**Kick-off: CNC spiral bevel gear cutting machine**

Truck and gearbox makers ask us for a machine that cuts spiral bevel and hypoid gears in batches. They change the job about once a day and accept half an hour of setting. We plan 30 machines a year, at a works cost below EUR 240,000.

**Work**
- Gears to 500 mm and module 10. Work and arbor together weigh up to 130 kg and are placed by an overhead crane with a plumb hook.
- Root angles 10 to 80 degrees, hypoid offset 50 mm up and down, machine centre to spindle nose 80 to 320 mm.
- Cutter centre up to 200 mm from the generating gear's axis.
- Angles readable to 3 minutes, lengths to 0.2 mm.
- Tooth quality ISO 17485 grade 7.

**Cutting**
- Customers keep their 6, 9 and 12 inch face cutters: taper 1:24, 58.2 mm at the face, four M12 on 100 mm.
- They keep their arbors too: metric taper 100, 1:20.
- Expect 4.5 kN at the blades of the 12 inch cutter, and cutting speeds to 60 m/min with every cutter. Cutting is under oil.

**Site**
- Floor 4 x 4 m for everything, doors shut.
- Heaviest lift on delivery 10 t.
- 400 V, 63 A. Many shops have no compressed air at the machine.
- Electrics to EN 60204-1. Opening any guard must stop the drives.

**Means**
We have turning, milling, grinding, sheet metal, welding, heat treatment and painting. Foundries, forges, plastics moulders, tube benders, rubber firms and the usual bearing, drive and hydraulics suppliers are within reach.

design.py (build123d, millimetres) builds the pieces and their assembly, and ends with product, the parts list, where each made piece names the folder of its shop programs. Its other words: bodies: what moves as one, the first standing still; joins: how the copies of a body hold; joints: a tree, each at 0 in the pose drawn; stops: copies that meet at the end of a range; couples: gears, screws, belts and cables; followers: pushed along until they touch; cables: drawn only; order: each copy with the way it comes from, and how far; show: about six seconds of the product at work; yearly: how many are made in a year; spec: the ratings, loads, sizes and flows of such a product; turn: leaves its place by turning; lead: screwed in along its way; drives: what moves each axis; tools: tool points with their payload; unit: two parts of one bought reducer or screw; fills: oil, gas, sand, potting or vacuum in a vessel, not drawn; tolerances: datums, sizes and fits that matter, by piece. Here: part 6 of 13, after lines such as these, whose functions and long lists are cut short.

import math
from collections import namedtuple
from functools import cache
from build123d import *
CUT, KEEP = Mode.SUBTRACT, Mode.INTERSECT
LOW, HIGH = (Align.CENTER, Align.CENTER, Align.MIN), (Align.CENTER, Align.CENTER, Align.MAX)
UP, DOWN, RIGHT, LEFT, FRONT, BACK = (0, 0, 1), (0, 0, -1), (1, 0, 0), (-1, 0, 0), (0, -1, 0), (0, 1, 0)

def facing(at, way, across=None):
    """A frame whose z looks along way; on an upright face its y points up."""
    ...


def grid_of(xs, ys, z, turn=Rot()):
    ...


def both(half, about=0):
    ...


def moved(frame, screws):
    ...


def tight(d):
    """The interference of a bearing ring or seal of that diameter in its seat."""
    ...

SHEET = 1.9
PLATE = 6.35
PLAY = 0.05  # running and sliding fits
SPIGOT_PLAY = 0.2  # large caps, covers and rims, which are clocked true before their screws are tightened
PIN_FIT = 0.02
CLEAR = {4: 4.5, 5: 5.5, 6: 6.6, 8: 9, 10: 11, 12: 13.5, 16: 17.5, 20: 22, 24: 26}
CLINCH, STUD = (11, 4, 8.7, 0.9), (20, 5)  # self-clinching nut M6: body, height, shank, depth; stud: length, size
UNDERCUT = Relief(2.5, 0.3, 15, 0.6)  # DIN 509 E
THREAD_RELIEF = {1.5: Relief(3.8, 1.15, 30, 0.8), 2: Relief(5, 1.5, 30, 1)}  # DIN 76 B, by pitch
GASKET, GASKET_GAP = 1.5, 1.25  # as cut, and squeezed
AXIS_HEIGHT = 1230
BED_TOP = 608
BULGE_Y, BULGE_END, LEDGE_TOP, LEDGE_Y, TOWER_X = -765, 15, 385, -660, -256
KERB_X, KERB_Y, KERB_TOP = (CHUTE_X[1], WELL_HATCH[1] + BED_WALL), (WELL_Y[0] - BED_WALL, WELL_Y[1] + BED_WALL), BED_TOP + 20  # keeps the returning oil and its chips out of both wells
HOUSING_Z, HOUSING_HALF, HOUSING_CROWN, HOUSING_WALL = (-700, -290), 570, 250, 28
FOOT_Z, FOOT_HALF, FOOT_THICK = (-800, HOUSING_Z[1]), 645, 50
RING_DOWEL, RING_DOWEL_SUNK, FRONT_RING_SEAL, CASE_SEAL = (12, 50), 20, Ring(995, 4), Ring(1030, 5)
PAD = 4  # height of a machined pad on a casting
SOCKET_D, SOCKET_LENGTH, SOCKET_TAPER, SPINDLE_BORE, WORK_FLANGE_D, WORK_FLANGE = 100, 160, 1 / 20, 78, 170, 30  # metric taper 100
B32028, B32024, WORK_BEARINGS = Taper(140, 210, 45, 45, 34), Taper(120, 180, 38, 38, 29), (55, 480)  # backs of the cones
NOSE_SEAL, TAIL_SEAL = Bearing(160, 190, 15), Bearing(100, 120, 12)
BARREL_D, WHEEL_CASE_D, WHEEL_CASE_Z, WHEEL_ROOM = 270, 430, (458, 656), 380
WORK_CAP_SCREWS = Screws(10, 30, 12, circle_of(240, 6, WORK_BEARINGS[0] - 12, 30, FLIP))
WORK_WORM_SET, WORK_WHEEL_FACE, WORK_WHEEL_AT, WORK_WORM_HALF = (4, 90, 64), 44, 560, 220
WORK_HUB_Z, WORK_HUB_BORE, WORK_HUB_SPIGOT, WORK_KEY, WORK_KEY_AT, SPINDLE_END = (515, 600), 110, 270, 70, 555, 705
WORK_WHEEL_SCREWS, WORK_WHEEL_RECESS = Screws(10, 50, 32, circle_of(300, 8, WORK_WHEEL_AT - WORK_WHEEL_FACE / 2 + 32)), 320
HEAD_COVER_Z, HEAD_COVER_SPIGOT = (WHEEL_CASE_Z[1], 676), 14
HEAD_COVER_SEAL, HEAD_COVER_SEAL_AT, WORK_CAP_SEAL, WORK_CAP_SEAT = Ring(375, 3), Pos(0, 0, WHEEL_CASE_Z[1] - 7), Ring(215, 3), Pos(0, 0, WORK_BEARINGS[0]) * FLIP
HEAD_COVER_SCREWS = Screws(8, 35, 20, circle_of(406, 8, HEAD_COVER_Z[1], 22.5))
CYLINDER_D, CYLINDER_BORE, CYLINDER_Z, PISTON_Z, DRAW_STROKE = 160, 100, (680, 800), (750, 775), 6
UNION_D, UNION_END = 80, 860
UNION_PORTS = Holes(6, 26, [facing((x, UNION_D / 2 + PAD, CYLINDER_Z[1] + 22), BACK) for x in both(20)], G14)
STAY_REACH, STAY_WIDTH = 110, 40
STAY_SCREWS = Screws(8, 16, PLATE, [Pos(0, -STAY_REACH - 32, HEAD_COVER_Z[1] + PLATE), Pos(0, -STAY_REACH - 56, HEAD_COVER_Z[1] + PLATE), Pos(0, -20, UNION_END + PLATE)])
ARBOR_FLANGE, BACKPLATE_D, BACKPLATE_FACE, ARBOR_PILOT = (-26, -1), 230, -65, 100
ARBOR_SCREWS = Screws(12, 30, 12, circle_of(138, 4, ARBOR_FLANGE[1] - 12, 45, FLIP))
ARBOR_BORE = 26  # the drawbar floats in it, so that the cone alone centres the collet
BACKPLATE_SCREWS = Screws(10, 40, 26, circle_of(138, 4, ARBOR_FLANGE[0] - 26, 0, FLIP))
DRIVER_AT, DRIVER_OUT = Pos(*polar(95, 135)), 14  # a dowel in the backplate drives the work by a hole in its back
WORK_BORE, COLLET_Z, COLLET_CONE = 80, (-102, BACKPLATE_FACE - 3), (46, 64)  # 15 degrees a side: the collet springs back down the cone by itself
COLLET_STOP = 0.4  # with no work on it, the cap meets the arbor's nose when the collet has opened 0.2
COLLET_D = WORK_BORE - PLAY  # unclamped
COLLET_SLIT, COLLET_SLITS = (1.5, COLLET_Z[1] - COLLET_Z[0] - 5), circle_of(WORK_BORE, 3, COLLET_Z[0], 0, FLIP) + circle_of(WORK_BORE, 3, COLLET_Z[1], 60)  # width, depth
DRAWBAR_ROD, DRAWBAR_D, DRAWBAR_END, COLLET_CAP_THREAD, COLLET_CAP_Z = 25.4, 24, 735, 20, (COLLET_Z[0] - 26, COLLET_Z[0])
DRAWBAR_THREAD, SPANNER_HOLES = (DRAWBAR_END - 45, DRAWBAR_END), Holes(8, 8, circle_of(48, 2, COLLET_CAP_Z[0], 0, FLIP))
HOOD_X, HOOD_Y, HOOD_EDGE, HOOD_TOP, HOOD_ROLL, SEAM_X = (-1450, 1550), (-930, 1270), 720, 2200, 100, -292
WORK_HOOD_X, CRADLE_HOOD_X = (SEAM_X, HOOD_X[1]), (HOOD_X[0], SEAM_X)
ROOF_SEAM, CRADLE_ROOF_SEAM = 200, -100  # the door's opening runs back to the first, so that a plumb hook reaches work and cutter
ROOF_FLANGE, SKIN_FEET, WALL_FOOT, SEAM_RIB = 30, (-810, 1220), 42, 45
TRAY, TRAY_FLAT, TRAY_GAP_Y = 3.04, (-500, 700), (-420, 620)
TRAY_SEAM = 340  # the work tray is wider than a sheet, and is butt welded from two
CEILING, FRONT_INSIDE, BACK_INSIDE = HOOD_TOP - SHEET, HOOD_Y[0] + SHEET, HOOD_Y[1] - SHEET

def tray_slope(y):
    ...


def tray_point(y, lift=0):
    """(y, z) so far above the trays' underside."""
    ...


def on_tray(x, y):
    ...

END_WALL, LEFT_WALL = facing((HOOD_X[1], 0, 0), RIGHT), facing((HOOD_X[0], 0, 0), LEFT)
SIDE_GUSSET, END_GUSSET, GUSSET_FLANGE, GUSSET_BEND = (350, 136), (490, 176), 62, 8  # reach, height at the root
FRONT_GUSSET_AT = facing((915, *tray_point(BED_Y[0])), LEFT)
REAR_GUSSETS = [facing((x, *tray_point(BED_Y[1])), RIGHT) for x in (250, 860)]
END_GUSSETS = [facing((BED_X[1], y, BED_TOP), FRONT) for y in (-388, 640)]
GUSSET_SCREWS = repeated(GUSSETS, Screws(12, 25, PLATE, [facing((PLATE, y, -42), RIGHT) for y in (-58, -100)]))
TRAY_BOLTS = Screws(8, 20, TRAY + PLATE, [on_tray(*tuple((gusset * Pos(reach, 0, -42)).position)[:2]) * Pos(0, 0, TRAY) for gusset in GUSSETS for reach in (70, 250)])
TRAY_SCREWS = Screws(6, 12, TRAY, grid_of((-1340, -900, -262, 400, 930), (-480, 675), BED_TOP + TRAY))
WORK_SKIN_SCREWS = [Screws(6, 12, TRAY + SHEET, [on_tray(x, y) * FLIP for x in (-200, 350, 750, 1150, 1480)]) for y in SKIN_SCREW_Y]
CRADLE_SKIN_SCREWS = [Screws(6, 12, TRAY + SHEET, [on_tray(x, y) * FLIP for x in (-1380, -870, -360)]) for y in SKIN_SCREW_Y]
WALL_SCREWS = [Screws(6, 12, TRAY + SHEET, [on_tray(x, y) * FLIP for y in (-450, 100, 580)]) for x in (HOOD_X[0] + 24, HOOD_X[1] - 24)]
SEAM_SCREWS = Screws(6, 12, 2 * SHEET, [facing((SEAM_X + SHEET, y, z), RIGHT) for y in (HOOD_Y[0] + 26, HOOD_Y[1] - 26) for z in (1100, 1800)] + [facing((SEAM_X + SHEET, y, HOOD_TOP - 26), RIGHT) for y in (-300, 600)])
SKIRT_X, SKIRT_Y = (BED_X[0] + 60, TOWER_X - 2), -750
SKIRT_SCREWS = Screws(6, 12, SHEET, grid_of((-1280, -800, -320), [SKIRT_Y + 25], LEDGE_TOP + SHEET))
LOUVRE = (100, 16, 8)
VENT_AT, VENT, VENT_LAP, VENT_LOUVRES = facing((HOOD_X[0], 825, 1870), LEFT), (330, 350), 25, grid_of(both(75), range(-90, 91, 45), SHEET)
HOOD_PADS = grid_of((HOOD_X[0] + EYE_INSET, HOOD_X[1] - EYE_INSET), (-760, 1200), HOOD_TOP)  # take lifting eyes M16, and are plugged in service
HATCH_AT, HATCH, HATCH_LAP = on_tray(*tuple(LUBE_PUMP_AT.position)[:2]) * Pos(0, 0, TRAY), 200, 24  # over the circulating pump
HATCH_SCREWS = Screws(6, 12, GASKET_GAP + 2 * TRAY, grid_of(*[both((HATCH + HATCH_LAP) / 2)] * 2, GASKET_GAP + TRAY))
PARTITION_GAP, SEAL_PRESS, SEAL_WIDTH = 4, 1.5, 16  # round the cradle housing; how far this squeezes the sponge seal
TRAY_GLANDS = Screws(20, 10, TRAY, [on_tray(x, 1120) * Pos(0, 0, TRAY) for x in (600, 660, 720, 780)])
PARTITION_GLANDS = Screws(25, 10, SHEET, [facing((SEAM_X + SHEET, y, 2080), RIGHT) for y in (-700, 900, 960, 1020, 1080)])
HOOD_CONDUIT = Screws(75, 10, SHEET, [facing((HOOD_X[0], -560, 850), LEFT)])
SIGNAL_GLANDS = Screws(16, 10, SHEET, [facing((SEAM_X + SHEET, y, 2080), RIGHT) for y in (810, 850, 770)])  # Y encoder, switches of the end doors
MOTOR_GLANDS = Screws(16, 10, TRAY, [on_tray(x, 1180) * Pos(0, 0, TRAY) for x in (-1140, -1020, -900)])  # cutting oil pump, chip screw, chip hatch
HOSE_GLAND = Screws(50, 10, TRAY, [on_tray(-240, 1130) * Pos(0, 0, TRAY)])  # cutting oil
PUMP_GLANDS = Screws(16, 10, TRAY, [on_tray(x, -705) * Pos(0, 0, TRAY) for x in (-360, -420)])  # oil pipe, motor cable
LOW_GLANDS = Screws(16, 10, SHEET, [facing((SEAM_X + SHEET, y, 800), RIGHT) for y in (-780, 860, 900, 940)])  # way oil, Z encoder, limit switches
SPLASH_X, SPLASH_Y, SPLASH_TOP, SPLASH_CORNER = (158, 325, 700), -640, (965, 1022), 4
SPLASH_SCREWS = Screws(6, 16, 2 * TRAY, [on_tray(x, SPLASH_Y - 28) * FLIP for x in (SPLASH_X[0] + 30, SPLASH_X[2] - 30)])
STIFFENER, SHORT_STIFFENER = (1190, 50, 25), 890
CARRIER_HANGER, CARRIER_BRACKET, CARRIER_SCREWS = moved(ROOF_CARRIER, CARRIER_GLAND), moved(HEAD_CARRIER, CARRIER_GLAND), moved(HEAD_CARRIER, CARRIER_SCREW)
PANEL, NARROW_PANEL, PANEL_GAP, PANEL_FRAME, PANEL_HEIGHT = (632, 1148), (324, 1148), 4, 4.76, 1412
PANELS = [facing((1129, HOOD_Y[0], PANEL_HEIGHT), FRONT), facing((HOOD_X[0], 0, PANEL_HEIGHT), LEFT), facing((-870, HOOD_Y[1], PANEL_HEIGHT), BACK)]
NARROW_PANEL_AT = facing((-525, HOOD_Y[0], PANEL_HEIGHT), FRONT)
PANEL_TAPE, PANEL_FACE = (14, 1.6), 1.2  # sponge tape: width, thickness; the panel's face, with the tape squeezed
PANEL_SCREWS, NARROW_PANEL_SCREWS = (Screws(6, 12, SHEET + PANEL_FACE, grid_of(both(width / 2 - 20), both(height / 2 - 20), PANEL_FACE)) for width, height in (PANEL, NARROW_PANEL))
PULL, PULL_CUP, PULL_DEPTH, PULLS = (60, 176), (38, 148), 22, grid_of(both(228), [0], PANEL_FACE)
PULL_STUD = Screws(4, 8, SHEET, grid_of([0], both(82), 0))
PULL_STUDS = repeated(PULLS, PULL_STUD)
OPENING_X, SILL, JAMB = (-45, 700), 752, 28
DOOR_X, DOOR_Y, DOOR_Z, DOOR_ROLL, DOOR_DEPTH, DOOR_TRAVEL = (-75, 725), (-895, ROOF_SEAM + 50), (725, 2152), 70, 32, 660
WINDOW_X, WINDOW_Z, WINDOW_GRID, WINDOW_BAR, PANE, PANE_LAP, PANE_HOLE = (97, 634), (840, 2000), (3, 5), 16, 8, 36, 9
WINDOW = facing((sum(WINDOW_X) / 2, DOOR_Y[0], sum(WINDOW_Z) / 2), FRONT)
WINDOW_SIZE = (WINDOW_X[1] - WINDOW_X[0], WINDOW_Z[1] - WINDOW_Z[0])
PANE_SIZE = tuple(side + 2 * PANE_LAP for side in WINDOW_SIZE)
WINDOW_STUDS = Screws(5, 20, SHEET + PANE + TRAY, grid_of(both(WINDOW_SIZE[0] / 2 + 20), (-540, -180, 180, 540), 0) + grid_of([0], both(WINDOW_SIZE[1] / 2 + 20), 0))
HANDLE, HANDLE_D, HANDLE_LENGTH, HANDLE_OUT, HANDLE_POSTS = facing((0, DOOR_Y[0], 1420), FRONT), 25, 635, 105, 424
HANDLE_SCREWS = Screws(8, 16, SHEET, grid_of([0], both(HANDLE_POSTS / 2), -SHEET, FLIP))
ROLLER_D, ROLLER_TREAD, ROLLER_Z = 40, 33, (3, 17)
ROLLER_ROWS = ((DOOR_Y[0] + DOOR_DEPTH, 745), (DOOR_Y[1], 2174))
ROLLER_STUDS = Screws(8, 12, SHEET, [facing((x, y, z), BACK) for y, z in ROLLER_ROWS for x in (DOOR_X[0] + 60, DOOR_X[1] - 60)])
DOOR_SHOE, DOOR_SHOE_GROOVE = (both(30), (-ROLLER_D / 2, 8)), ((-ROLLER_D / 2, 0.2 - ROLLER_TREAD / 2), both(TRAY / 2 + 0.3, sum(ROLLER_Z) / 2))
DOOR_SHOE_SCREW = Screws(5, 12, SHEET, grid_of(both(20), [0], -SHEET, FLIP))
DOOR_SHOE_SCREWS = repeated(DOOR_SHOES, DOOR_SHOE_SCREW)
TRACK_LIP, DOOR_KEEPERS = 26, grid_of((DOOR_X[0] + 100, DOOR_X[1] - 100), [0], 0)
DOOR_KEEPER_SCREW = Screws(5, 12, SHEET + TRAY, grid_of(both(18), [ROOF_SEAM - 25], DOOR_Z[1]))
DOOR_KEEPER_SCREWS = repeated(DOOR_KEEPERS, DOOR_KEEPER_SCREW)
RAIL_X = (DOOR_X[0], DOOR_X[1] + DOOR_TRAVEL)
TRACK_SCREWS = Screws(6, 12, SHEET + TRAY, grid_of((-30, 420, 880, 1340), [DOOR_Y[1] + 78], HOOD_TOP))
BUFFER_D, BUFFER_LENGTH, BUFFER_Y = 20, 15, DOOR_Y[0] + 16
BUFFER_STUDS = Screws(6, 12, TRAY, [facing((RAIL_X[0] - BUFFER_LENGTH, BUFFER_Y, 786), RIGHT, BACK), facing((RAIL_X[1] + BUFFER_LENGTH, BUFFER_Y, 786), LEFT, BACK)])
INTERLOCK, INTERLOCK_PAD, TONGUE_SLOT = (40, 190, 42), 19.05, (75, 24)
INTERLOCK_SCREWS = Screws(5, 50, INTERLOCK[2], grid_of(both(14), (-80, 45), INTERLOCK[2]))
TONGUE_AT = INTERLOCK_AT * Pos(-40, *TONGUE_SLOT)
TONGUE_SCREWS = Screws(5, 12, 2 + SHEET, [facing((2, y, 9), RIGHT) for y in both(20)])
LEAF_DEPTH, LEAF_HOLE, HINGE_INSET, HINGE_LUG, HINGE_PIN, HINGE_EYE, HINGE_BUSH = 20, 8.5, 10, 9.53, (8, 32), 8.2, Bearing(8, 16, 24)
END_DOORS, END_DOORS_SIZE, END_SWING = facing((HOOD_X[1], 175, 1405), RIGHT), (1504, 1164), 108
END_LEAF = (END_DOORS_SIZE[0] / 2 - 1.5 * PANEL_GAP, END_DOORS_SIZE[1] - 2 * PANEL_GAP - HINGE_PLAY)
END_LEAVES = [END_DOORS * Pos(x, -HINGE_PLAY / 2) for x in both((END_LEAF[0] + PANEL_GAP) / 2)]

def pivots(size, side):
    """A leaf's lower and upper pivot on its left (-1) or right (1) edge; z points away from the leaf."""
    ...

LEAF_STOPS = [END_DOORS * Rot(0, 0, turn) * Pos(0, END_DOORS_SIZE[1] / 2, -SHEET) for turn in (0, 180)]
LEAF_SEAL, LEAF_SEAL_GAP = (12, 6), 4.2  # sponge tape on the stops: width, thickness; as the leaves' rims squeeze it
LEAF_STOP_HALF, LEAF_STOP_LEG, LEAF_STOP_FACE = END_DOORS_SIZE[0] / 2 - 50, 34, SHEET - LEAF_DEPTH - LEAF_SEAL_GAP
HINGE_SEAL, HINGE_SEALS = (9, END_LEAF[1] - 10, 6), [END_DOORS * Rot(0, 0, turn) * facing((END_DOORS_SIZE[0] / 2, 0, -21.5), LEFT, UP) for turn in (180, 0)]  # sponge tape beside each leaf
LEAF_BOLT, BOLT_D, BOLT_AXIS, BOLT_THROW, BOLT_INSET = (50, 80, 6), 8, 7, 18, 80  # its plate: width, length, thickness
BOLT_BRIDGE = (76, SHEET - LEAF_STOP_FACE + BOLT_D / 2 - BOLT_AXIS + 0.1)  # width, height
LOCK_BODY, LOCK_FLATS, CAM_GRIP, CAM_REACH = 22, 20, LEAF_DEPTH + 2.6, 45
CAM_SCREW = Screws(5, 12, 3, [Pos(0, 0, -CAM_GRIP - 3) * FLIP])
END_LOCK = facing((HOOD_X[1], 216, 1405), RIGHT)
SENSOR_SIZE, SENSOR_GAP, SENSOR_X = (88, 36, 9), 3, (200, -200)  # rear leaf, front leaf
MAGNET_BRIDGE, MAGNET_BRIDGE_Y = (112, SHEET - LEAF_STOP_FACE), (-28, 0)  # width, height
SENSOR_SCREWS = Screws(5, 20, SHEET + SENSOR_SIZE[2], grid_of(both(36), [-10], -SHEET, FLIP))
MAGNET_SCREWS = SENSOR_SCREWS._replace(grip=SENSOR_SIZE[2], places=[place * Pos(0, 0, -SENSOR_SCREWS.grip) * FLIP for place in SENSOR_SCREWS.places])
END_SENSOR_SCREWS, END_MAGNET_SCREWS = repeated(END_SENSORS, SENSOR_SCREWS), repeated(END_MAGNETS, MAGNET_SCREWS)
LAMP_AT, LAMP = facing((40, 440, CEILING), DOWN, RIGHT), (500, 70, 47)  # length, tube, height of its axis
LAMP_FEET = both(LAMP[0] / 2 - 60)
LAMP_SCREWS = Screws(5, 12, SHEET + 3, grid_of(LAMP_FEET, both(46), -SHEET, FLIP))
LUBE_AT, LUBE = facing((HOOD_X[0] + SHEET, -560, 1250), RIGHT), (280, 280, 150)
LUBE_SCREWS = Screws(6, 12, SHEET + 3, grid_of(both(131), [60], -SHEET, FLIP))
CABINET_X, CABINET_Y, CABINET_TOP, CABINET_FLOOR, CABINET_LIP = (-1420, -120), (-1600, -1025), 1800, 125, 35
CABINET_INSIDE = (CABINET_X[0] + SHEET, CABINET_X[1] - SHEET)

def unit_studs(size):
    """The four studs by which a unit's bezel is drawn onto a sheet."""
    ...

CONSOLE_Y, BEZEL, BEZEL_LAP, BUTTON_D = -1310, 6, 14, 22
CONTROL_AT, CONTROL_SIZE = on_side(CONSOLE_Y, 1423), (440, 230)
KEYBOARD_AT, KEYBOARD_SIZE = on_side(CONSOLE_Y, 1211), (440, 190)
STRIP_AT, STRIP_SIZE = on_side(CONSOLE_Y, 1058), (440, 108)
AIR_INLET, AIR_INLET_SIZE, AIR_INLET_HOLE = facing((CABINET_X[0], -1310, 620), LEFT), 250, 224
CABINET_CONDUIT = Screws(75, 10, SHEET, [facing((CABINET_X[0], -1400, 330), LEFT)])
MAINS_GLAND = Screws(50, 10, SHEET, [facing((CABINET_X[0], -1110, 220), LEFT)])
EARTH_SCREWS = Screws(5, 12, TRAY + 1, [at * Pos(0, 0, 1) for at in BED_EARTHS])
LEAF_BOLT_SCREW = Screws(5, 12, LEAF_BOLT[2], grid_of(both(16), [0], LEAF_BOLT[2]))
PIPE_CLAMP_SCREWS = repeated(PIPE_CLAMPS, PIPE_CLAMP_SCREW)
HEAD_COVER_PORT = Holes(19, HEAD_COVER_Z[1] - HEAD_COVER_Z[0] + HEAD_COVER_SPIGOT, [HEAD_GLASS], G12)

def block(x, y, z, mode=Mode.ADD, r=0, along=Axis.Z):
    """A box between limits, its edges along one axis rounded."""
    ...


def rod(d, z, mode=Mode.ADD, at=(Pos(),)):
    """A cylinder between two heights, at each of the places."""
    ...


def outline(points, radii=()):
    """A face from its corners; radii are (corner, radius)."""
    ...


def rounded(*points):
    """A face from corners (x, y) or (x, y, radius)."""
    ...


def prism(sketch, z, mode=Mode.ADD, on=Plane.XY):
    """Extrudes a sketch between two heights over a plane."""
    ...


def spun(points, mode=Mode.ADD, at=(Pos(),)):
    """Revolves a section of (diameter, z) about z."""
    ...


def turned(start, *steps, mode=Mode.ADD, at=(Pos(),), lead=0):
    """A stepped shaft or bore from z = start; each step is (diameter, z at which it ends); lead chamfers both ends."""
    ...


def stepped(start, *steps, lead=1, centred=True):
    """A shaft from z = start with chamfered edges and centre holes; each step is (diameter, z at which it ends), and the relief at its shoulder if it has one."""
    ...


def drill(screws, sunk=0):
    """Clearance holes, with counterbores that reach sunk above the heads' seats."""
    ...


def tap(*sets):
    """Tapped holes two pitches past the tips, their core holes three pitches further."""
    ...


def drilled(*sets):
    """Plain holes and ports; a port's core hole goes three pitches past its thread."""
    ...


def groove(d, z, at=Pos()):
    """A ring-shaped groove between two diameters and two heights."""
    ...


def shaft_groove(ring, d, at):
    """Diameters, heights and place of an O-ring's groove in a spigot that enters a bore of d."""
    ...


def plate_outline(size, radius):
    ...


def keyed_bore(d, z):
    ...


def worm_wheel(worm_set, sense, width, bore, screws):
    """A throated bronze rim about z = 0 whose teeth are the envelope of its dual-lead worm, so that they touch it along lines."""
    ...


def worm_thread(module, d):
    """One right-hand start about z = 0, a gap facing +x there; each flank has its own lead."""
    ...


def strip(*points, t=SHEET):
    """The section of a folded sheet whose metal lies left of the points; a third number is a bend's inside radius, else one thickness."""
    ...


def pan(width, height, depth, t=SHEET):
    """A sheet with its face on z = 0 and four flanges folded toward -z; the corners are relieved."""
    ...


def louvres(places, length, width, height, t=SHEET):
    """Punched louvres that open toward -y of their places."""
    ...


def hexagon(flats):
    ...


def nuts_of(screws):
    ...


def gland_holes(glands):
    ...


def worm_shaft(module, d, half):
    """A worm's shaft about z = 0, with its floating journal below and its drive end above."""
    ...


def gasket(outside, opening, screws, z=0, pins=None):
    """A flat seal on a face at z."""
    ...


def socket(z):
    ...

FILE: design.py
def make_work_spindle_cap():
    face, seat = WORK_FLANGE + 2, WORK_BEARINGS[0]
    with BuildPart() as cap:
        turned(face, (NOSE_SEAL.outside + 28, seat - WORK_CAP_SCREWS.grip), (BARREL_D, seat), (B32028.outside - SPIGOT_PLAY, seat + 6), lead=1.5)
        turned(face, (NOSE_SEAL.outside - tight(NOSE_SEAL.outside), face + NOSE_SEAL.width), (NOSE_SEAL.bore + 4, seat - 3), (B32028.outside - 10, seat + 6), mode=CUT, lead=1)
        drill(WORK_CAP_SCREWS)
    return cap.part


def make_work_wheel_hub():
    seat = WORK_WHEEL_AT - WORK_WHEEL_FACE / 2
    with BuildPart() as hub:
        turned(WORK_HUB_Z[0], (WORK_HUB_SPIGOT + 62, seat), (WORK_HUB_SPIGOT - SPIGOT_PLAY, seat + 20), (WORK_HUB_BORE + 50, WORK_HUB_Z[1]), lead=1.5)
        keyed_bore(WORK_HUB_BORE, WORK_HUB_Z)
        rod(WORK_WHEEL_SCREWS.d, (-70, 0), CUT, WORK_WHEEL_SCREWS.places)
    return hub.part


def make_work_worm_wheel():
    screws = moved(Pos(0, 0, -WORK_WHEEL_AT), WORK_WHEEL_SCREWS)
    with BuildPart() as wheel:
        add(worm_wheel(WORK_WORM_SET, -1, WORK_WHEEL_FACE, WORK_HUB_SPIGOT, screws), clean=False)
        rod(WORK_WHEEL_RECESS, (screws.places[0].position.Z, WORK_WHEEL_FACE), CUT)
    return wheel.part


def make_work_worm():
    module, _, d = WORK_WORM_SET
    with BuildPart() as worm:
        worm_thread(module, d)
        worm_shaft(module, d, WORK_WORM_HALF)
    return worm.part


def make_workhead_cover():
    seat, face = HEAD_COVER_Z
    with BuildPart() as lid:
        turned(seat - HEAD_COVER_SPIGOT, (WHEEL_ROOM - SPIGOT_PLAY, seat), (WHEEL_CASE_D, face), lead=1.5)
        turned(seat - HEAD_COVER_SPIGOT, (TAIL_SEAL.bore + 4, face - TAIL_SEAL.width), (TAIL_SEAL.outside - tight(TAIL_SEAL.outside), face), mode=CUT, lead=1)
        groove(*shaft_groove(HEAD_COVER_SEAL, WHEEL_ROOM, HEAD_COVER_SEAL_AT))
        drilled(HEAD_COVER_PORT)
        drill(HEAD_COVER_SCREWS)
        tap(STAY_SCREWS, CARRIER_SCREWS)
    return lid.part


def make_clamp_cylinder():
    with BuildPart() as barrel:
        turned(CYLINDER_Z[0], (CYLINDER_D - 30, SPINDLE_END + 10), (CYLINDER_D, CYLINDER_Z[1]), (40, UNION_END - 22), lead=2)
        turned(CYLINDER_Z[0], (TAIL_SEAL.bore, SPINDLE_END), (40 + PLAY, PISTON_Z[0] - DRAW_STROKE), (CYLINDER_BORE, PISTON_Z[1] + 3), mode=CUT)
    return barrel.part


def make_clamp_piston():
    with BuildPart() as piston:
        turned(SPINDLE_END - 5, (40, PISTON_Z[0]), (CYLINDER_BORE - PLAY, PISTON_Z[1]))
        rod(DRAWBAR_D, (SPINDLE_END - 5, DRAWBAR_END + 6), CUT)
    return piston.part


def make_rotary_union():
    with BuildPart() as union:
        turned(CYLINDER_Z[1] + 1, (UNION_D, UNION_END), lead=2)
        block(both(34), (0, UNION_D / 2 + PAD), both(14, UNION_PORTS.places[0].position.Z), r=8, along=Axis.Y)
        rod(40 + PLAY, (CYLINDER_Z[1], UNION_END - 21), CUT)
        drilled(UNION_PORTS)
        tap(STAY_SCREWS)
    return union.part


def make_union_stay():
    with BuildPart() as stay:
        prism(strip((-STAY_REACH - 70, HEAD_COVER_Z[1]), (-STAY_REACH, HEAD_COVER_Z[1], 8), (-STAY_REACH, UNION_END, 8), (0, UNION_END), t=PLATE), both(STAY_WIDTH / 2), on=Plane.YZ)
        drill(STAY_SCREWS)
    return stay.part


def collet_cone(z):
    size = lambda at: COLLET_CONE[0] + (COLLET_CONE[1] - COLLET_CONE[0]) * (at - COLLET_Z[0]) / (COLLET_Z[1] - COLLET_Z[0])
    return [(0, z[0]), (size(z[0]), z[0]), (size(z[1]), z[1]), (0, z[1])]


def make_arbor():
    with BuildPart() as arbor:
        stepped(BACKPLATE_FACE + 1, (ARBOR_PILOT - PLAY, ARBOR_FLANGE[0], UNDERCUT), (WORK_FLANGE_D, ARBOR_FLANGE[1]), centred=False)
        spun(socket((ARBOR_FLANGE[1], SOCKET_LENGTH - 10)))
        spun(collet_cone((COLLET_Z[0] + COLLET_STOP, BACKPLATE_FACE + 1)))
        chamfer([arbor.edges().sort_by(Axis.Z)[end] for end in (0, -1)], 1.5)
        turned(COLLET_Z[0], (ARBOR_BORE, 0), (DRAWBAR_D + 8, SOCKET_LENGTH), mode=CUT)
        drill(ARBOR_SCREWS, 15)
        rod(BACKPLATE_SCREWS.d, (-BACKPLATE_SCREWS.grip, -60), CUT, BACKPLATE_SCREWS.places)
    return arbor.part


def make_backplate():
    with BuildPart() as plate:
        turned(BACKPLATE_FACE, (BACKPLATE_D, ARBOR_FLANGE[0]), lead=3)
        turned(BACKPLATE_FACE, (ARBOR_PILOT, ARBOR_FLANGE[0]), mode=CUT, lead=1)
        drill(BACKPLATE_SCREWS, 15)
        rod(RING_DOWEL[0] - PIN_FIT, (BACKPLATE_FACE, ARBOR_FLANGE[0]), CUT, [DRIVER_AT])
    return plate.part


def make_collet():
    """Slit from both ends, so that it opens as the drawbar pulls it up the arbor's cone."""
    with BuildPart() as collet:
        turned(COLLET_Z[0], (COLLET_D, COLLET_Z[1]), lead=1.5)
        spun(collet_cone(COLLET_Z), CUT)
        chamfer(collet.edges().group_by(Axis.Z)[-1].sort_by(SortBy.RADIUS)[0], 1)
        with Locations(*COLLET_SLITS):
            Box(WORK_BORE / 2, *COLLET_SLIT, align=HIGH, mode=CUT)
    return collet.part


def make_drawbar():
    """Bright bar, threaded for the collet's cap and for the piston."""
    with BuildPart() as bar:
        stepped(COLLET_CAP_Z[0], (COLLET_CAP_THREAD, COLLET_CAP_Z[1], THREAD_RELIEF[1.5]), (DRAWBAR_ROD, DRAWBAR_THREAD[0]), (DRAWBAR_D, DRAWBAR_END, THREAD_RELIEF[2]), centred=False)
    return bar.part


def make_collet_cap():
    """Tightened against the drawbar's shoulder."""
    with BuildPart() as cap:
        turned(COLLET_CAP_Z[0], (WORK_BORE - 8, COLLET_CAP_Z[1]), lead=1.5)
        rod(COLLET_CAP_THREAD, COLLET_CAP_Z, CUT)
        drilled(SPANNER_HOLES)
    return cap.part


# ================================================================ trays and hoods
def flanges(points, edges, depth, t=SHEET, r=SHEET, margin=12):
    """Folds those edges of a sheet toward -z; its corners run anticlockwise on z = 0."""
    for k in edges:
        a, b = (Vector(*points[n % len(points)][:2]) for n in (k, k + 1))
        across, length = Plane(a, Vector(UP).cross(b - a), b - a), (b - a).length
        prism(outline([(-1, 0), (-1, -t), (r + t + 0.5, -t), (r + t + 0.5, 0)]), (margin - t, length - margin + t) if t < PLATE else (-margin, length + margin), CUT, across)
        prism(strip((r + t + 1, 0), (0, 0, r), (0, -depth), t=t), (margin, length - margin), on=across)


def clinch_holes(screws, t=SHEET):
    rod(CLINCH[2], (-t, 0), CUT, nuts_of(screws))


def gusset(size, slope, at):
    reach, height = size
    points = [(0, 0), (0, -height), (reach, slope * reach - 24), (reach, slope * reach)]
    with BuildPart() as bracket:
        prism(outline(points), (-PLATE, 0))
        flanges(points, (0, 3), GUSSET_FLANGE, PLATE, GUSSET_BEND, 20)
        drill(moved(at.inverse(), GUSSET_SCREWS))
        drill(moved(at.inverse(), TRAY_BOLTS))
    return bracket.part


def make_front_gusset():
    return gusset(SIDE_GUSSET, -tray_slope(HOOD_Y[0]), FRONT_GUSSET_AT)


@cache
def make_rear_gusset():
    return gusset(SIDE_GUSSET, tray_slope(HOOD_Y[1]), REAR_GUSSETS[0])


@cache
def make_end_gusset():
    return gusset(END_GUSSET, 0, END_GUSSETS[0])


def tray(x):
    prism(strip(*[tray_point(y) for y in (HOOD_Y[0], *TRAY_FLAT, HOOD_Y[1])], t=TRAY), x, on=Plane.YZ)
    drill(TRAY_SCREWS)
    drill(EARTH_SCREWS)


def work_tray(y):
    with BuildPart() as sheet:
        tray((HOUSING_Z[1], HOOD_X[1]))
        block((SEAM_X - 30, KERB_X[1] + 2), TRAY_GAP_Y, (BED_TOP, HOOD_EDGE), CUT, r=20)
        for screws in (*WORK_SKIN_SCREWS, WALL_SCREWS[1], TRAY_BOLTS, SPLASH_SCREWS):
            drill(screws)
        gland_holes(TRAY_GLANDS)
        gland_holes(HOSE_GLAND)
        prism(plate_outline((HATCH, HATCH), 20), (-TRAY, 0), CUT, Plane(HATCH_AT))
        clinch_holes(moved(HATCH_AT, HATCH_SCREWS), TRAY)
        block(HOOD_X, y, (0, HOOD_TOP), KEEP)
    return sheet.part


def make_work_tray():
    return work_tray((2 * HOOD_Y[0], TRAY_SEAM))


def make_rear_work_tray():
    return work_tray((TRAY_SEAM, 2 * HOOD_Y[1]))


def hatch_outline():
    return plate_outline([HATCH + 2 * HATCH_LAP] * 2, HATCH_LAP / 2)


def make_hatch_gasket():
    return gasket(hatch_outline(), plate_outline((HATCH, HATCH), 20), HATCH_SCREWS)


def make_pump_hatch():
    with BuildPart() as lid:
        prism(hatch_outline(), (GASKET_GAP, GASKET_GAP + TRAY))
        drill(HATCH_SCREWS)
    return lid.part


def make_cradle_tray():
    with BuildPart() as sheet:
        tray((HOOD_X[0], HOUSING_Z[1]))
        ends = [(on_tray(0, -FOOT_HALF - 4) * Pos(0, 0, z)).position for z in both(50)]
        prism(outline([*[(end.Y, end.Z) for end in ends], (FOOT_HALF + 4, HOOD_EDGE), (FOOT_HALF + 4, BED_TOP - 10)]), (FOOT_Z[0] - 4, FOOT_Z[1]), CUT, Plane.YZ)
        for screws in (*CRADLE_SKIN_SCREWS, WALL_SCREWS[0]):
            drill(screws)
        gland_holes(PUMP_GLANDS)
        gland_holes(MOTOR_GLANDS)
    return sheet.part


def make_skirt():
    with BuildPart() as skirt:
        prism(strip(tray_point(SKIRT_Y, -3), (SKIRT_Y, LEDGE_TOP), (SKIRT_Y + 45, LEDGE_TOP)), SKIRT_X, on=Plane.YZ)
        drill(SKIRT_SCREWS)
    return skirt.part


def make_splash_guard():
    """Keeps the oil that the cutter throws off the door's sill; it is stepped down where the setter reaches in."""
    (left, step, right), (low, high) = SPLASH_X, SPLASH_TOP
    face = rounded((left, BED_TOP), (right, BED_TOP), (right, high, SPLASH_CORNER), (step, high, SPLASH_CORNER), (step, low, SPLASH_CORNER), (left, low, SPLASH_CORNER))
    with BuildPart() as guard:
        prism(strip(tray_point(SPLASH_Y - 48, TRAY), tray_point(SPLASH_Y, TRAY), (SPLASH_Y, high), t=TRAY), (left, right), on=Plane.YZ)
        prism(face, both(60, -SPLASH_Y), KEEP, Plane.XZ)
        drill(SPLASH_SCREWS)
    return guard.part


def skin(x, seam, side, screws):
    """The front (0) or back (1) wall with its share of the roof, a flange at the roof's seam and a foot on the tray."""
    corner = (HOOD_Y[side], HOOD_TOP, SHEET if side else HOOD_ROLL - SHEET)
    points = [(seam, HOOD_TOP - ROOF_FLANGE), (seam, HOOD_TOP), corner, tray_point(HOOD_Y[side], TRAY), tray_point(SKIN_FEET[side], TRAY)]
    prism(strip(*(points[::-1] if side else points)), x, on=Plane.YZ)
    for end in x:
        block(both(SHEET + 0.5, end), both(2 * SHEET + 0.5, seam), (HOOD_TOP - ROOF_FLANGE, HOOD_TOP), CUT)
    clinch_holes(screws[side])
    rod(CLEAR[16], (-SHEET, 0), CUT, HOOD_PADS)


def panel_opening(at, size):
    prism(plate_outline([side + 2 * PANEL_GAP for side in size], 3), (-SHEET, 0), CUT, Plane(at))


def make_work_hood_front():
    with BuildPart() as front:
        skin(WORK_HOOD_X, ROOF_SEAM, 0, WORK_SKIN_SCREWS)
        block(OPENING_X, (HOOD_Y[0], ROOF_SEAM), (SILL, HOOD_TOP), CUT)
        panel_opening(PANELS[0], PANEL)
    return front.part


def make_work_hood_back():
    with BuildPart() as back:
        skin(WORK_HOOD_X, ROOF_SEAM, 1, WORK_SKIN_SCREWS)
        drill(TRACK_SCREWS)
        drill(moved(LAMP_AT, LAMP_SCREWS))
    return back.part


def make_cradle_hood_front():
    with BuildPart() as front:
        skin(CRADLE_HOOD_X, CRADLE_ROOF_SEAM, 0, CRADLE_SKIN_SCREWS)
        panel_opening(NARROW_PANEL_AT, NARROW_PANEL)
    return front.part


def make_cradle_hood_back():
    with BuildPart() as back:
        skin(CRADLE_HOOD_X, CRADLE_ROOF_SEAM, 1, CRADLE_SKIN_SCREWS)
        panel_opening(PANELS[2], PANEL)
    return back.part


def wall_corners():
    """The outline inside the skins and on the tray, as (y, z), anticlockwise from the front foot."""
    front, back = SKIN_FEET[0] + 2, SKIN_FEET[1] - 2
    valley = [(y - TRAY * math.tan(math.atan(tray_slope(edge)) / 2), BED_TOP + TRAY) for y, edge in zip(TRAY_FLAT, HOOD_Y)]
    return [(*tray_point(FRONT_INSIDE, TRAY + SHEET), SHEET), tray_point(front, TRAY + SHEET), tray_point(front, TRAY), *valley, tray_point(back, TRAY), tray_point(back, TRAY + SHEET),
            (*tray_point(BACK_INSIDE, TRAY + SHEET), SHEET), (BACK_INSIDE, CEILING, SHEET), (FRONT_INSIDE, CEILING, HOOD_ROLL - SHEET)]


def make_end_wall():
    with BuildPart() as wall:
        prism(rounded(*wall_corners()), (-SHEET, 0))
        flanges(wall_corners(), (2, 3, 4), WALL_FOOT)
        prism(plate_outline(END_DOORS_SIZE, 3), (-SHEET, 0), CUT, Plane(END_WALL.inverse() * END_DOORS))
        clinch_holes(moved(END_WALL.inverse(), WALL_SCREWS[1]))
    return wall.part


def make_left_wall():
    corners, own = [(-y, *rest) for y, *rest in wall_corners()[::-1]], LEFT_WALL.inverse()
    with BuildPart() as wall:
        prism(rounded(*corners), (-SHEET, 0))
        flanges(corners, (4, 5, 6), WALL_FOOT)
        panel_opening(own * PANELS[1], PANEL)
        clinch_holes(moved(own, WALL_SCREWS[0]))
        drill(moved(own * LUBE_AT, LUBE_SCREWS))
        gland_holes(moved(own, HOOD_CONDUIT))
        prism(plate_outline([side - 2 * VENT_LAP for side in VENT], 10), (-SHEET, 0), CUT, Plane(own * VENT_AT))
    return wall.part


def make_vent_plate():
    with BuildPart() as vent:
        block(both(VENT[0] / 2), both(VENT[1] / 2), (0, SHEET))
        louvres(VENT_LOUVRES, *LOUVRE)
    return vent.part


def round_housing(gap):
    """The outline of the cradle housing and its foot, so much wider, as (y, z)."""
    half, foot, step, top = HOUSING_HALF + gap, FOOT_HALF + gap, BED_TOP + FOOT_THICK + gap, AXIS_HEIGHT + HOUSING_HALF + gap
    side = [(foot, BED_TOP - 10), (foot, step), (half, step), (half, top, HOUSING_CROWN + gap)]
    return rounded(*side, *[(-y, *rest) for y, *rest in side[::-1]])


def make_partition():
    """Keeps oil and chips from the drives; it drops over the cradle housing."""
    with BuildPart() as wall:
        prism(rounded(*wall_corners()), (SEAM_X, SEAM_X + SHEET), on=Plane.YZ)
        prism(round_housing(PARTITION_GAP), both(10, SEAM_X), CUT, Plane.YZ)
        drill(SEAM_SCREWS)
        gland_holes(PARTITION_GLANDS)
        gland_holes(LOW_GLANDS)
        gland_holes(SIGNAL_GLANDS)
        drill(PIPE_CLAMP_SCREWS)
    return wall.part


def make_partition_seal():
    """An edge profile with a sponge bulb that presses on the cradle housing."""
    with BuildPart() as seal:
        prism(round_housing(PARTITION_GAP + 8), both(SEAL_WIDTH / 2, SEAM_X + SHEET / 2), on=Plane.YZ)
        prism(round_housing(PARTITION_GAP + 9) - round_housing(PARTITION_GAP), (SEAM_X, SEAM_X + SHEET), CUT, Plane.YZ)
        prism(round_housing(-SEAL_PRESS), both(10, SEAM_X), CUT, Plane.YZ)
        prism(rounded(*wall_corners()), both(10, SEAM_X), KEEP, Plane.YZ)
    return seal.part


@cache
def make_blanking_screw():
    with BuildPart() as screw:
        turned(-20, (16, 0), lead=1)
        prism(hexagon(8), (-10, 0), CUT)
    return screw.part


def make_seam_rib():
    with BuildPart() as rib:
        prism(strip((BACK_INSIDE, SILL), (BACK_INSIDE, CEILING), (FRONT_INSIDE, CEILING, HOOD_ROLL - SHEET - SEAM_RIB), (FRONT_INSIDE, SILL), t=SEAM_RIB), (SEAM_X - SHEET, SEAM_X), on=Plane.YZ)
        drill(SEAM_SCREWS)
    return rib.part


@cache
def make_jamb():
    with BuildPart() as jamb:
        prism(strip((ROOF_SEAM - 5, CEILING), (FRONT_INSIDE, CEILING, HOOD_ROLL - SHEET - JAMB), (FRONT_INSIDE, SILL - 15), t=JAMB), (0, SHEET), on=Plane.YZ)
    return jamb.part


@cache
def make_stiffener(length=STIFFENER[0]):
    _, width, depth = STIFFENER
    with BuildPart() as channel:
        prism(strip((-width / 2, depth), (-width / 2, 0), (width / 2, 0), (width / 2, depth)), both(length / 2), on=Plane.YZ)
    return channel.part


def make_roof_stiffener():
    return make_stiffener(SHORT_STIFFENER)


def panel_frame(size, screws):
    with BuildPart() as frame:
        prism(plate_outline([side + 44 for side in size], 10), (-SHEET - PANEL_FRAME, -SHEET))
        prism(plate_outline([side - 36 for side in size], 50), (-SHEET - PANEL_FRAME, -SHEET), CUT)
        rod(screws.d, (-screws.length, 0), CUT, screws.places)
    return frame.part


@cache
def make_panel_frame():
    return panel_frame(PANEL, PANEL_SCREWS)


def make_narrow_panel_frame():
    return panel_frame(NARROW_PANEL, NARROW_PANEL_SCREWS)


@cache
def make_panel_seal(size):
    width, thick = PANEL_TAPE
    with BuildPart() as tape:
        prism(plate_outline(size, 3), (-SHEET, thick - SHEET))
        prism(plate_outline([side - 2 * width for side in size], 1), (-SHEET, thick), CUT)
    return tape.part


@cache
def make_service_panel():
    with BuildPart() as panel:
        prism(plate_outline(PANEL, 3), (PANEL_FACE - SHEET, PANEL_FACE))
        for pull in PULLS:
            prism(pull * plate_outline([side + 1 for side in PULL_CUP], 4), (-SHEET, 0), CUT)
        drill(PANEL_SCREWS)
        drill(PULL_STUDS)
    return panel.part

def make_narrow_panel():
    with BuildPart() as panel:
        prism(plate_outline(NARROW_PANEL, 3), (PANEL_FACE - SHEET, PANEL_FACE))
        drill(NARROW_PANEL_SCREWS)
    return panel.part


@cache
def make_recessed_pull():
    with BuildPart() as pull:
        prism(plate_outline(PULL, 4), (0, 3))
        chamfer(pull.edges().group_by(Axis.Z)[-1], 1.5)
        prism(plate_outline(PULL_CUP, 4), (-PULL_DEPTH, 0))
        prism(plate_outline([side - 4 for side in PULL_CUP], 2), (2 - PULL_DEPTH, 3), CUT)
        rod(PULL_STUD.d, (-PULL_STUD.length, 0), at=PULL_STUD.places)
    return pull.part


# ================================================================ loading door
def make_loading_door():
    (face, rear), (foot, top), (columns, rows) = DOOR_Y, DOOR_Z, WINDOW_GRID
    pitch = [(side + WINDOW_BAR) / count for side, count in zip(WINDOW_SIZE, WINDOW_GRID)]
    with BuildPart() as door:
        prism(strip((rear - SHEET, top + 36), (rear - SHEET, top), (face, top, DOOR_ROLL - SHEET), (face, foot), (face + DOOR_DEPTH, foot), (face + DOOR_DEPTH, foot + DOOR_DEPTH)), DOOR_X, on=Plane.YZ)
        with BuildSketch(Plane(WINDOW)):
            with GridLocations(*pitch, columns, rows):
                RectangleRounded(pitch[0] - WINDOW_BAR, pitch[1] - WINDOW_BAR, 16)
        extrude(amount=-SHEET, mode=CUT)
        rod(STUD[1], (-SHEET, 0), CUT, moved(WINDOW, WINDOW_STUDS).places)
        drill(moved(HANDLE, HANDLE_SCREWS))
        drill(ROLLER_STUDS)
        drill(DOOR_SHOE_SCREWS)
        drill(DOOR_KEEPER_SCREWS)
    return door.part


@cache
def make_door_rib():
    face, top, width = DOOR_Y[0] + SHEET, DOOR_Z[1] - SHEET, DOOR_DEPTH - SHEET
    with BuildPart() as rib:
        prism(strip((DOOR_Y[1] - 6, top), (face, top, DOOR_ROLL - DOOR_DEPTH), (face, DOOR_Z[0] + DOOR_DEPTH + 1), t=width), (DOOR_X[0], DOOR_X[0] + SHEET), on=Plane.YZ)
        drill(moved(TONGUE_AT, TONGUE_SCREWS))
    return rib.part


def pane_outline():
    return plate_outline(PANE_SIZE, 12)


def make_window_pane():
    with BuildPart() as pane:
        prism(pane_outline(), (-SHEET - PANE, -SHEET))
        rod(PANE_HOLE, (-WINDOW_STUDS.grip, 0), CUT, WINDOW_STUDS.places)  # wide, so that it can grow
    return pane.part


def make_window_frame():
    with BuildPart() as frame:
        prism(pane_outline(), (-WINDOW_STUDS.grip, -SHEET - PANE))
        prism(plate_outline(WINDOW_SIZE, 16), (-WINDOW_STUDS.grip, 0), CUT)
        drill(WINDOW_STUDS)
    return frame.part


def make_door_handle():
    posts = grid_of([0], both(HANDLE_POSTS / 2), 0)
    with BuildPart() as handle:
        turned(-HANDLE_LENGTH / 2, (HANDLE_D, HANDLE_LENGTH / 2), at=[facing((0, 0, HANDLE_OUT), BACK, UP)], lead=2)
        turned(0, (24, 6), (15, HANDLE_OUT), at=posts)
        rod(HANDLE_SCREWS.d, (0, 18), CUT, posts)
    return handle.part


@cache
def make_roller_stud():
    with BuildPart() as stud:
        turned(-ROLLER_STUDS.length, (ROLLER_STUDS.d, 0), (16, ROLLER_Z[0] - PLAY), (10, ROLLER_Z[1] + PLAY), (16, ROLLER_Z[1] + 2))
        prism(hexagon(5), (ROLLER_Z[1] - 2, ROLLER_Z[1] + 2), CUT)
    return stud.part


@cache
def make_door_roller():
    middle = sum(ROLLER_Z) / 2
    with BuildPart() as roller:
        turned(ROLLER_Z[0], (ROLLER_D, middle - 2), (ROLLER_TREAD, middle + 2), (ROLLER_D, ROLLER_Z[1]), lead=1)
        rod(10 + PLAY, ROLLER_Z, CUT)
    return roller.part


@cache
def make_door_shoe():
    """Straddles the rail beside a roller: guides the door and sweeps chips off."""
    with BuildPart() as shoe:
        block(*DOOR_SHOE, (0, ROLLER_Z[1]))
        block(DOOR_SHOE[0], *DOOR_SHOE_GROOVE, CUT)
        rod(DOOR_SHOE_SCREW.d, (-30, 0), CUT, DOOR_SHOE_SCREW.places)
    return shoe.part


def running_edge(row):
    """(y, z) of the front corner of the edge on which that row of rollers runs."""
    y, z = ROLLER_ROWS[row]
    return y + (sum(ROLLER_Z) - TRAY) / 2, z - ROLLER_TREAD / 2


def make_door_rail():
    y, z = running_edge(0)
    with BuildPart() as rail:
        prism(strip(tray_point(y - 28, TRAY + SHEET), tray_point(y + TRAY, TRAY + SHEET), (y + TRAY, z), t=TRAY), RAIL_X, on=Plane.YZ)
    return rail.part


def make_door_track():
    y, z = running_edge(1)
    with BuildPart() as track:
        prism(strip((y, z), (y, z - TRACK_LIP), (y + 48, z - TRACK_LIP), (y + 48, CEILING - TRAY), (y + 86, CEILING - TRAY), t=TRAY), RAIL_X, on=Plane.YZ)
        drill(TRACK_SCREWS)
    return track.part


@cache
def make_door_keeper():
    """Reaches under the track, so that the door can't jump off."""
    under, top, step = running_edge(1)[1] - TRACK_LIP - 0.2, DOOR_Z[1] - SHEET, DOOR_Y[1] - 20
    with BuildPart() as hook:
        prism(strip((step + 58, under), (step, under), (step, top), (step - 70, top), t=TRAY), both(30), on=Plane.YZ)
        drill(DOOR_KEEPER_SCREW)
    return hook.part


@cache
def make_buffer_angle():
    wall = FRONT_INSIDE - BUFFER_Y
    with BuildPart() as angle:
        prism(strip((16, 0), (wall, 0), (wall, -40), t=TRAY), both(18), on=Plane.XZ)
        rod(CLEAR[BUFFER_STUDS.d], (-TRAY, 0), CUT)
    return angle.part


@cache
def make_door_buffer():
    with BuildPart() as buffer:
        turned(-BUFFER_STUDS.length, (BUFFER_STUDS.d, 0), (BUFFER_D, BUFFER_LENGTH), lead=0.8)
    return buffer.part


def make_interlock_pad():
    with BuildPart() as pad:
        prism(plate_outline((50, INTERLOCK[1]), 5), (-INTERLOCK_PAD, 0))
        tap(INTERLOCK_SCREWS)
    return pad.part


def make_door_interlock():
    with BuildPart() as switch:
        prism(plate_outline(INTERLOCK[:2], 3), (0, INTERLOCK[2]))
        block((-INTERLOCK[0] / 2, 12), both(9, TONGUE_SLOT[0]), both(2.5, TONGUE_SLOT[1] + 1), CUT)
        drill(INTERLOCK_SCREWS)
    return switch.part


def make_interlock_tongue():
    with BuildPart() as tongue:
        block((0, 2), both(28), (0, 16))
        block((2, 48), both(7.5), (0, 2))
        block((36, 43), both(4), (0, 2), CUT)
        drill(TONGUE_SCREWS)
    return tongue.part


# ================================================================ end doors
def leaf(size, side):
    pan(*size, LEAF_DEPTH)
    rod(LEAF_HOLE, (-SHEET, 0), CUT, pivots(size, side))


def lock_section(play=0):
    return Face(Wire.make_circle((LOCK_BODY + play) / 2)) & plate_outline((LOCK_FLATS + play, 2 * LOCK_BODY), 1)


def make_front_end_door():
    with BuildPart() as door:
        leaf(END_LEAF, -1)
    return door.part


def make_rear_end_door():
    own = END_LEAVES[1].inverse()
    with BuildPart() as door:
        leaf(END_LEAF, 1)
        prism(lock_section(0.2), (-SHEET, 0), CUT, Plane(own * END_LOCK))
    return door.part


def meeting_strip(size):
    """Welded into the leaf that shuts first; the other leaf shuts on it, and its cam turns behind it."""
    edge, depth = size[0] / 2, LEAF_DEPTH + 0.5
    with BuildPart() as lap:
        prism(strip((edge + 16, -depth), (edge - 6, -depth), (edge - 6, -SHEET), (edge - 30, -SHEET)), both(size[1] / 2 - 50), on=Plane.XZ)
    return lap.part


def make_end_door_strip():
    return meeting_strip(END_LEAF)


@cache
def make_leaf_stop():
    with BuildPart() as stop:
        prism(strip((30, 0), (4, 0), (4, LEAF_STOP_FACE), (-LEAF_STOP_LEG, LEAF_STOP_FACE)), both(LEAF_STOP_HALF), on=Plane.YZ)
        drill(moved(LEAF_STOPS[0].inverse(), END_SENSOR_SCREWS))
    return stop.part


@cache
def make_leaf_seal():
    with BuildPart() as seal:
        block(both(LEAF_STOP_HALF), (-LEAF_SEAL[0], 0), (LEAF_STOP_FACE, LEAF_STOP_FACE + LEAF_SEAL[1]))
    return seal.part


@cache
def make_hinge_seal():
    with BuildPart() as seal:
        Box(*HINGE_SEAL, align=LOW)
    return seal.part


def leaf_bridge(size, y, screws):
    """A tapped channel whose legs are welded into a leaf."""
    width, height = size
    with BuildPart() as bridge:
        prism(strip((width / 2, -height), (width / 2, 0), (-width / 2, 0), (-width / 2, -height), t=TRAY), [-end for end in y], on=Plane.XZ)
        rod(screws.d, (-screws.length, 0), CUT, screws.places)
    return bridge.part


@cache
def make_bolt_bridge():
    """Lifts a bolt over the leaf stop."""
    return leaf_bridge(BOLT_BRIDGE, both(LEAF_BOLT[1] / 2), LEAF_BOLT_SCREW)


@cache
def make_magnet_bridge():
    """Lifts a magnet into the plane of its switch."""
    return leaf_bridge(MAGNET_BRIDGE, MAGNET_BRIDGE_Y, MAGNET_SCREWS)


@cache
def make_hinge_lug():
    with BuildPart() as lug:
        block((-15, HINGE_INSET - SHEET), both(HINGE_INSET + PANEL_GAP), (0, HINGE_LUG))
        rod(HINGE_EYE, (0, HINGE_LUG), CUT)
    return lug.part


@cache
def make_hinge_bush():
    with BuildPart() as bush:
        turned(-SHEET - HINGE_BUSH.width, (HINGE_BUSH.outside, -SHEET), lead=2)
        rod(HINGE_BUSH.bore, (-SHEET - HINGE_BUSH.width, 0), CUT)
    return bush.part


@cache
def make_hinge_collar():
    """Bronze; carries the leaf on its lower lug."""
    with BuildPart() as collar:
        turned(0, (15, PANEL_GAP), lead=0.3)
        rod(HINGE_EYE, (0, PANEL_GAP), CUT)
    return collar.part


@cache
def make_lock_housing():
    with BuildPart() as housing:
        spun([(0, 0), (32, 0), (28, 5), (0, 5)])
        prism(lock_section(), (-18, 0))
        rod(12 + PLAY, (-18, 5), CUT)
    return housing.part


@cache
def make_lock_grip(reach):
    """Wing or lever of a quarter-turn lock, with its spindle."""
    with BuildPart() as grip:
        turned(-CAM_GRIP, (12, 5 + PLAY), (26, 16))
        block(both(7), reach, (16, 30), r=6)
        block(both(4), both(4), (-CAM_GRIP - 2.5, -CAM_GRIP))
        rod(CAM_SCREW.d, (-CAM_GRIP - 2.5, 12 - CAM_GRIP), CUT)
    return grip.part


@cache
def make_lock_cam():
    with BuildPart() as cam:
        block((-CAM_REACH, 10), both(9), (-CAM_GRIP - CAM_SCREW.grip, -CAM_GRIP), r=5)
        for side in (-1, 1):
            prism(outline([(3 * side, -CAM_GRIP), (9 * side, -CAM_GRIP), (9 * side, -CAM_GRIP - 2.2)]), (-CAM_REACH, -15), CUT, Plane.YZ)  # ramps that draw the leaf in
        block(both(4), both(4), (-2 * CAM_GRIP, 0), CUT)
    return cam.part


@cache
def make_door_sensor():
    with BuildPart() as sensor:
        prism(plate_outline(SENSOR_SIZE[:2], 3), (0, SENSOR_SIZE[2]))
        drill(SENSOR_SCREWS)
    return sensor.part


def make_machine_lamp():
    length, d, axis = LAMP
    with BuildPart() as lamp:
        turned(-length / 2, (d, length / 2), at=[facing((0, 0, axis), RIGHT, UP)], lead=3)
        for x in LAMP_FEET:
            block(both(10, x), both(53), (0, 3))
            block(both(10, x), both(20), (3, axis))
        drill(LAMP_SCREWS)
    return lamp.part


def make_lubricator():
    width, height, depth = LUBE
    with BuildPart() as unit:
        block(both(width / 2), (30, 90), (0, 3))
        block(both(120), (-height / 2, 50), (3, depth), r=15, along=Axis.Y)  # reservoir
        block((-115, 0), (50, height / 2 - 10), (15, depth - 15), r=6, along=Axis.Y)  # timer
        rod(85, (50, height / 2), at=[facing((60, 0, depth / 2), BACK)])
        drill(LUBE_SCREWS)
    return unit.part


# ================================================================ control cabinet
def unit_opening(at, size):
    prism(plate_outline([side - 2 * BEZEL_LAP + 1 for side in size], 2), (-SHEET, 0), CUT, Plane(at))
    drill(moved(at, unit_studs(size)))


def make_cabinet_shell():
    (left, right), (front, back) = CABINET_X, CABINET_Y
    with BuildPart() as shell:
        prism(strip((right - CABINET_LIP, front), (right, front), (right, back), (left, back), (left, front), (left + CABINET_LIP, front)), (0, CABINET_TOP))
        for z in ((0, CABINET_FLOOR), (CABINET_TOP - CABINET_LIP, CABINET_TOP)):
            block(CABINET_X, (front, front + 2 * SHEET), z, CUT)
        for at, size in ((CONTROL_AT, CONTROL_SIZE), (KEYBOARD_AT, KEYBOARD_SIZE), (STRIP_AT, STRIP_SIZE)):
            unit_opening(at, size)
        prism(plate_outline([AIR_INLET_HOLE] * 2, 2), (-SHEET, 0), CUT, Plane(AIR_INLET))
        gland_holes(CABINET_CONDUIT)
        gland_holes(MAINS_GLAND)
    return shell.part


def cabinet_deck(z, flange):
    prism(strip((CABINET_Y[1] - 2 * SHEET, z), (CABINET_Y[0], z), (CABINET_Y[0], z - flange)), CABINET_INSIDE, on=Plane.YZ)
    block(CABINET_INSIDE, (CABINET_Y[1] - 20, CABINET_Y[1] - SHEET), (z - SHEET, z), r=SHEET)


def make_cabinet_floor():
    with BuildPart() as floor:
        cabinet_deck(CABINET_FLOOR, CABINET_FLOOR)
    return floor.part
